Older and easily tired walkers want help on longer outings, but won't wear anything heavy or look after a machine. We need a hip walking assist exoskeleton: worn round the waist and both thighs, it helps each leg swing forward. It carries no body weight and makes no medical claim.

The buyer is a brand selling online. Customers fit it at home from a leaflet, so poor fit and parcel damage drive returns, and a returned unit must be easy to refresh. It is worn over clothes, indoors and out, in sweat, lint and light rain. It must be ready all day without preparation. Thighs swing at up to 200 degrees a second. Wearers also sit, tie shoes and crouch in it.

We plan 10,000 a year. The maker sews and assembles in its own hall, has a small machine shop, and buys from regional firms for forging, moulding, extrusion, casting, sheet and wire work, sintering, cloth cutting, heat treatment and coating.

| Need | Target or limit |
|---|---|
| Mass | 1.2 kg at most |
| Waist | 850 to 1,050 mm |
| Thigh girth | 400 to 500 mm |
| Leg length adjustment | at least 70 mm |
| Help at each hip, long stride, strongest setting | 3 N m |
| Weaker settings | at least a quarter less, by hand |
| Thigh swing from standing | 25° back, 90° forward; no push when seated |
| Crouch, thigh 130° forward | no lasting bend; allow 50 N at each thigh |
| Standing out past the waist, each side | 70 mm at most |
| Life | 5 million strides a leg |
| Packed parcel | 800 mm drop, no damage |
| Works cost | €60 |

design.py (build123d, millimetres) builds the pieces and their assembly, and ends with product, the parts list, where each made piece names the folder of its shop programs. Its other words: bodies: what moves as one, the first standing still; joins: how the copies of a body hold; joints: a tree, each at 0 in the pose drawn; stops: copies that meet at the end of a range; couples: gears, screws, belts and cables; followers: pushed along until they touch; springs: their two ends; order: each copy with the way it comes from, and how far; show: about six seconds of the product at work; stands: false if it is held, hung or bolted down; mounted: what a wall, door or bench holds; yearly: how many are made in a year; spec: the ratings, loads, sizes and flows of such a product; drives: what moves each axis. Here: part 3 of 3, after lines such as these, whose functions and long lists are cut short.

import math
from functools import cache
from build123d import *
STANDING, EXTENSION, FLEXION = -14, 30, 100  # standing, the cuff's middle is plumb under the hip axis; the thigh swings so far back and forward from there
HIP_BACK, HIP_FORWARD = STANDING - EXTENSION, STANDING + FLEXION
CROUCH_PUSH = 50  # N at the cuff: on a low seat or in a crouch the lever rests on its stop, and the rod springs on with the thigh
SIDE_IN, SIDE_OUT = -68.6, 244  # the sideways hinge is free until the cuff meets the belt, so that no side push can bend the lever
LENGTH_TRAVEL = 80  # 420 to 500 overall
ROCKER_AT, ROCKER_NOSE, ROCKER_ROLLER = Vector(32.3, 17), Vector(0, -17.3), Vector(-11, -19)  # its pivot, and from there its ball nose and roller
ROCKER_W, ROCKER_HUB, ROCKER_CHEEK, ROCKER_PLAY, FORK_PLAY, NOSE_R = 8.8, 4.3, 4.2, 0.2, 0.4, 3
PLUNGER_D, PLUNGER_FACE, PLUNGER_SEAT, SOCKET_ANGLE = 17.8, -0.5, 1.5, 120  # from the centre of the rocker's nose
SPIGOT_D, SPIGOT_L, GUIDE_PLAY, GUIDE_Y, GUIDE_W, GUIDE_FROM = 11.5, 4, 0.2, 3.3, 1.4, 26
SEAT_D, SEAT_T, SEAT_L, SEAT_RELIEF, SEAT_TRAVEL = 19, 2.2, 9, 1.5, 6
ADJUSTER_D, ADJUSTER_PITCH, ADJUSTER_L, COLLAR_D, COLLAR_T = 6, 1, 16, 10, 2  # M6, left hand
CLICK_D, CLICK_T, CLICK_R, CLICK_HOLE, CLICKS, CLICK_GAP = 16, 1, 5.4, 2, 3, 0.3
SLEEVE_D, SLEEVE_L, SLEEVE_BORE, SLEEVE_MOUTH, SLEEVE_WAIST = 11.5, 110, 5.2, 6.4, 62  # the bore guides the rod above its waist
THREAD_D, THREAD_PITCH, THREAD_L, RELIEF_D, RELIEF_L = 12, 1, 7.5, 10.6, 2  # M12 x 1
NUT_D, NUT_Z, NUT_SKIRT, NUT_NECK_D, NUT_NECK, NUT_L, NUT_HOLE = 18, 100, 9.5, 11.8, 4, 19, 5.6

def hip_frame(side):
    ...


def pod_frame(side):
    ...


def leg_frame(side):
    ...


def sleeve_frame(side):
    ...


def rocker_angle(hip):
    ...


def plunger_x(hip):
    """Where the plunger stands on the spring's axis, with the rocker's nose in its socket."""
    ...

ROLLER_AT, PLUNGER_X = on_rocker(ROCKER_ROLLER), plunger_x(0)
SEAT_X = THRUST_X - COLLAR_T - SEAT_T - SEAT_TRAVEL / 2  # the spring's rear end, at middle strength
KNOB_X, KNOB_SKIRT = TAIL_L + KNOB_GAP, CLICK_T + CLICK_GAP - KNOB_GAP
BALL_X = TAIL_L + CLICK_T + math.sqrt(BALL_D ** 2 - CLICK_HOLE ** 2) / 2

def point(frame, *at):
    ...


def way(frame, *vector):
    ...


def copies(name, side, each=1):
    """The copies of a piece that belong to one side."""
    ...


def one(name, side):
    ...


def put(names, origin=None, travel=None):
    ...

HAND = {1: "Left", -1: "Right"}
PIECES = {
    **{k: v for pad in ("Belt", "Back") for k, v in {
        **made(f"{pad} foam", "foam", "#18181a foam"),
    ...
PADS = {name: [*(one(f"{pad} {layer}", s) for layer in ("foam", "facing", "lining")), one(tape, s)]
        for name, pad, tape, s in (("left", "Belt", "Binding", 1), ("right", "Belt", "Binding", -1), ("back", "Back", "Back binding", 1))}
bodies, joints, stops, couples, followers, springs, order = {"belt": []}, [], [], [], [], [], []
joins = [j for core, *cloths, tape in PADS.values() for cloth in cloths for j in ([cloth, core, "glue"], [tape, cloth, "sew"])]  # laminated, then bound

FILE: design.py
for s, hand in HAND.items():
    n, other = hand.lower(), HAND[-s].lower()
    base, cover, rod = (f"{hand} {piece}-1" for piece in ("pod base", "pod cover", "rod"))
    pod, leg, tail = pod_frame(s), leg_frame(s), way(pod_frame(s), 1, 0, 0)
    inner_rings, outer_rings = (copies(f"Hip bearing {ring} ring", s, 2) for ring in ("inner", "outer"))
    bodies |= {
        f"{n} lever": [*(one(p, s) for p in ("Lever", "Cam", "Pivot pin", "Knuckle")), *inner_rings, *(c for p in ("Rivet", "Knuckle screw", "Hinge bush") for c in copies(p, s, 2))],
        f"{n} rod": [rod, *(one(p, s) for p in ("Ferrule", "End washer", "End screw", "Stop pin"))],
        f"{n} cuff": [*(one(p, s) for p in ("Sleeve", "Collet", "Thigh pad", "Cuff facing")), *copies("Strap", s, 2)],
        f"{n} collar": [one("Collar", s)],
        f"{n} rocker": [*(one(p, s) for p in ("Rocker", "Rocker bush", "Roller pin", "Roller inner ring")), *copies("Roller shim", s, 2)],
        f"{n} roller": [one("Roller outer ring", s)],
        f"{n} plunger": [one("Plunger", s), one("Spring", s)],
        f"{n} knob": [one(p, s) for p in ("Knob", "Adjuster", "Click plunger")],
        f"{n} click": [one("Click ball", s)],
        f"{n} seat": [one("Spring seat", s)],
    }
    joins += [
        *([one(p, s), one("Belt facing", s), "sew"] for p in ("Belt stiffener", "Webbing", "Side panel")),  # the hip plate is captive on the webbing, astride its box stitches
        [one("Belt loop", s), "Back facing-1", "sew"],
        [one("Keeper", s), one("Webbing", s), "press"],  # a snug loop that a hand slides along the webbing
        *([c, base, "press"] for c in (*copies("Buffer", s, 2), one("Cap dowel", s), one("Rocker pin", s))),
        *([c, one("Pivot pin", s), "press"] for c in (one("Cam", s), *inner_rings)),
        *([one("Roller pin", s), one(p, s), "press"] for p in ("Roller inner ring", "Rocker")), [one("Rocker bush", s), one("Rocker", s), "press"],
        *([one(p, s), one("Knob", s), "press"] for p in ("Adjuster", "Click plunger")), *([b, one("Knuckle", s), "press"] for b in copies("Hinge bush", s, 2)),
        [one("Stop pin", s), rod, "press"], [one("Ferrule", s), rod, "glue"], [one("Cuff facing", s), one("Thigh pad", s), "glue"],
        *([c, one("Thigh pad", s), "sew"] for c in copies("Strap", s, 2)),  # the inner end, stitched through pad and facing
    ]
    knob_turn, ends, rocker_at = 360 * SEAT_TRAVEL / 2 / ADJUSTER_PITCH, (HIP_FORWARD, HIP_BACK), point(pod, ROCKER_AT.X, s * ROCKER_AT.Y, 0)
    joints += [
        {"name": f"{n} hip", "type": "hinge", "on": "belt", "moves": f"{n} lever", "at": point(hip_frame(s)), "axis": way(hip_frame(s), -1, 0, 0), "range": [HIP_BACK, HIP_FORWARD], "holds_by": "load"},
        {"name": f"{n} side hinge", "type": "hinge", "on": f"{n} lever", "moves": f"{n} rod", "at": point(leg), "axis": way(leg, 0, -s, 0), "range": [SIDE_IN, SIDE_OUT], "holds_by": "load",
         "after": {f"{other} side hinge": 90}},  # it follows the thigh freely; swung inward, the cuff would meet the other leg's
        {"name": f"{n} collar", "type": "screw", "on": f"{n} cuff", "moves": f"{n} collar", "at": point(sleeve_frame(s), 0, 0, NUT_Z), "axis": way(leg, 0, 0, 1), "pitch": THREAD_PITCH,
         "range": [0, 360 * (SLEEVE_L - NUT_Z) / THREAD_PITCH], "comes_out": True},
        {"name": f"{n} length", "type": "slide", "on": f"{n} rod", "moves": f"{n} cuff", "at": point(sleeve_frame(s), 0, 0, SLEEVE_L), "axis": way(leg, 0, 0, -1), "range": [0, LENGTH_TRAVEL],
         "after": {f"{n} collar": 360}, "holds_by": [one("Collet", s), rod]},
        {"name": f"{n} rocker", "type": "hinge", "on": "belt", "moves": f"{n} rocker", "at": rocker_at, "axis": way(pod, 0, 0, s), "range": [round(rocker_angle(end) - rocker_angle(0), 2) for end in ends]},
        {"name": f"{n} roller", "type": "hinge", "on": f"{n} rocker", "moves": f"{n} roller", "at": point(pod, ROLLER_AT.X, s * ROLLER_AT.Y, 0), "axis": way(pod, 0, 0, 1)},
        {"name": f"{n} plunger", "type": "slide", "on": "belt", "moves": f"{n} plunger", "at": point(pod, PLUNGER_X, 0, 0), "axis": tail,
         "range": [round(plunger_x(end) - PLUNGER_X, 2) for end in ends]},
        {"name": f"{n} knob", "type": "hinge", "on": "belt", "moves": f"{n} knob", "at": point(pod, KNOB_X, 0, 0), "axis": way(pod, -1, 0, 0), "range": [-knob_turn, knob_turn],
         "holds_by": [one("Click ball", s), one("Click plate", s)]},  # the click marks the steps; the spring's load is held by the self-locking thread
        {"name": f"{n} click", "type": "slide", "on": f"{n} knob", "moves": f"{n} click", "at": point(pod, BALL_X, 0, -CLICK_R), "axis": tail, "range": [0, 0.5]},
        {"name": f"{n} strength", "type": "slide", "on": "belt", "moves": f"{n} seat", "at": point(pod, SEAT_X, 0, 0), "axis": way(pod, -1, 0, 0), "range": [-SEAT_TRAVEL / 2, SEAT_TRAVEL / 2]},
    ]
    stops += [
        *({"joint": f"{n} hip", "at": end, "between": [one("Lever", s), b]} for end, b in zip((HIP_BACK, HIP_FORWARD), copies("Buffer", s, 2))),
        *({"joint": f"{n} side hinge", "at": end, "between": [one("Cuff facing", s), belt]} for end, belt in ((SIDE_IN, one("Binding", -s)), (SIDE_OUT, one("Webbing", -s)))),
        *({"joint": f"{n} length", "at": end, "between": [one("Stop pin", s), one("Sleeve", s)]} for end in (0, LENGTH_TRAVEL)),
        *({"joint": f"{n} strength", "at": end, "between": [one("Spring seat", s), c]} for end, c in ((-SEAT_TRAVEL / 2, one("Adjuster", s)), (SEAT_TRAVEL / 2, base))),
    ]
    couples += [{"follows": f"{n} strength", "drive": f"{n} knob", "ratio": ADJUSTER_PITCH / 360, "left": True, "between": [one("Spring seat", s), one("Adjuster", s)]}]
    followers += [{"joint": f"{n} {joint}", "between": [one(p, s) for p in pair], "toward": -1}
                  for joint, pair in (("rocker", ("Roller outer ring", "Cam")), ("plunger", ("Plunger", "Rocker")), ("click", ("Click ball", "Click plate")))]
    springs += [{"copy": one("Spring", s), "from": [f"{n} plunger", point(pod, PLUNGER_X + PLUNGER_SEAT, 0, 0)], "to": [f"{n} seat", point(pod, SEAT_X, 0, 0)]}]
    out, back, down, ahead = way(pod, 0, 0, 1), way(leg, 0, 1, 0), way(leg, 0, 0, -1), way(leg, 0, -1, 0)
    inward, front, lifted = [-v for v in out], [-v for v in tail], way(pod, 0, 0, 25)
    order += [
        {"group": f"{n} lever", "steps": [
            put([one("Cam", s)]), put([one("Lever", s)], inward, 10), put(copies("Rivet", s, 2), out, 15), put([one("Pivot pin", s)], out, 25),
            *(put(list(rings), side, 10) for rings, side in zip(zip(inner_rings, outer_rings), (inward, out)))]},
        # Roller and shims are lined up on a pilot, which the pin pushes out; the press bears through the far shim and cheek, and not on the balls
        {"group": f"{n} rocker", "steps": [
            put([one("Rocker", s)]), put([one("Rocker bush", s)], out, 15), put([one("Roller inner ring", s), one("Roller outer ring", s)], front, 20),
            put(copies("Roller shim", s, 2), front, 20), put([one("Roller pin", s)], out, 15)]},
        # Thread, washers, click plate, the plunger's socket and the cam's flank get lithium grease with PTFE
        {"group": f"{n} adjuster", "steps": [put([one("Adjuster", s)]), put([one("Spring seat", s)], front, 20), *(put([one(p, s)], tail, 20) for p in ("Thrust washer", "Adjuster washer"))]},
        {"group": f"{n} knob", "steps": [put([one("Knob", s)]), put([one("Click plunger", s), one("Click ball", s)], front, 10)]},
        {"group": f"{n} knuckle", "steps": [put([one("Knuckle", s)]), *(put([b], w, 10) for b, w in zip(copies("Hinge bush", s, 2), (back, ahead)))]},
        {"group": f"{n} leg", "steps": [
            put([rod]), put([one("Ferrule", s)], back, 50), put([f"@{n} knuckle"], back, 35), *(put([one(p, s)], back, 10) for p in ("End washer", "End screw")),
            *(put([one(p, s)], down, 125) for p in ("Collar", "Collet", "Sleeve")), put([one("Stop pin", s)], back, 12)]},
        {"group": f"{n} pad", "steps": [put([one("Thigh pad", s)]), put([one("Cuff facing", s)], back, 200)]},
        {"group": f"{n} side", "steps": [
            put([base]), put([one("Cap dowel", s), one("Rocker pin", s), *copies("Buffer", s, 2)], out, 25),
            # The knob is pressed on while the base is open and empty, with an anvil behind the adjuster's tip
            put([f"@{n} adjuster"], out, 25), put([one("Click plate", s)], tail, 15), put([f"@{n} knob"], tail, 15),
            # The spring goes in slack, with the seat run back; one gripper holds the plunger back with 100 N while rocker and cam go in. Drawn at middle strength
            *({"put": [one(p, s)], "path": [way(pod, -clear, 0, 0), lifted]} for p, clear in (("Spring", ADJUSTER_L - SEAT_T - SEAT_TRAVEL / 2 + 1), ("Plunger", SPIGOT_L + 1))),
            {**put([f"@{n} rocker"], out, 25), "aside": {one("Plunger", s): way(pod, NOSE_R + 1, 0, 0)}},
            put([f"@{n} lever"], out, 25), put([one("Housing cap", s)], out, 20), put(copies("Cap screw", s, 2), out, 20), put([cover], out, 25), put(copies("Cover screw", s, 3), inward, 20),
            put([f"@{n} leg"], out, 15), put(copies("Knuckle screw", s, 2), inward, 15),
            {"put": copies("Strap", s, 2), "in_place": "threaded"}, put([f"@{n} pad"], back, 60)]},
    ]


def sewn_pad(name, outward, inlay, trim):
    """The steps that make one pad. It is sewn lying flat, with nothing rigid on it"""
    core, facing, lining, tape = PADS[name]
    layers = [put([core]), *(put([c], outward, 50) for c in inlay), *(put([cloth], [0, 0, 1], 100) for cloth in (facing, lining))]
    return {"group": f"{name} belt pad", "steps": [*layers, {"put": [tape], "in_place": "wound"}, *(put([c], outward, 60) for c in trim)]}


order += [
    # Every seam is sewn first. The webbing's four ends stay free, and all that is rigid is threaded on them afterwards
    *(sewn_pad(hand.lower(), [s, 0, 0], [one("Belt stiffener", s)], [one("Webbing", s), one("Side panel", s)]) for s, hand in HAND.items()),
    sewn_pad("back", [0, 1, 0], [], ["Belt loop-1", "Belt loop-2"]),
    put(["@left belt pad"]), put(["@right belt pad"], [-1, 0, 0], 60),
    *({"put": [c], "along": one("Webbing", s)} for s, hand in HAND.items() for c in (f"{hand} hip plate-1", one("Keeper", s))),
    *({"put": [c], "along": one("Webbing", s)} for c, s in (("@back belt pad", 1), ("Ladder lock-1", 1), ("Buckle plug-1", 1), ("Buckle socket-1", -1))),
    *(step for s, hand in HAND.items() for step in (put([f"@{hand.lower()} side"], way(pod_frame(s), 0, 0, 1), 60), put(copies("Plate screw", s, 3), way(pod_frame(s), 0, 0, -1), 30))),
]

product = {
    "name": "Hip walking aid",
    "yearly": 10000,
    "pieces": PIECES,
    "bodies": bodies,
    "joins": joins,
    "joints": joints,
    "stops": stops,
    "couples": couples,
    "followers": followers,
    "springs": springs,
    "drives": [],  # no motor, supply, board or cable: the wearer winds each spring in stance, and it swings the leg forward
    "order": order,
    "show": [
        {"move": {"left collar": 360, "right collar": 360, "left knob": 720, "right knob": 720}, "seconds": 0.6},
        {"move": {"left length": 45, "right length": 45}, "seconds": 0.6},
        {"move": {"left collar": 0, "right collar": 0, "left hip": STANDING, "right hip": STANDING}, "seconds": 0.6},
        *({"move": {f"{behind} hip": STANDING - 24, f"{ahead} hip": STANDING + 24, f"{behind} side hinge": 0, f"{ahead} side hinge": 4}, "seconds": 0.8} for behind, ahead in (("left", "right"), ("right", "left")) * 2),
        {"move": {"left hip": STANDING, "right hip": STANDING, "left side hinge": 25, "right side hinge": 25}, "seconds": 0.7},
        {"move": {"left hip": STANDING + 90, "right hip": STANDING + 90, "left side hinge": 8, "right side hinge": 8}, "seconds": 1},
    ],
    "stands": False,
    "mounted": ["Belt lining-1", "Belt lining-2"],  # worn: the wearer's pelvis holds the belt
    "spec": {
        "grams": 1050,
        "size": [None, None, 420],
        "loads": [{"joint": f"{hand.lower()} hip", **load} for hand in HAND.values() for load in ({"newton_metres": 3}, {"newtons": CROUCH_PUSH})],
        "work": [{"drive": f"{hand.lower()} knob", "by": "finger", "out": f"{hand.lower()} strength", "travel": SEAT_TRAVEL, "newtons": 180} for hand in HAND.values()],
    },
}
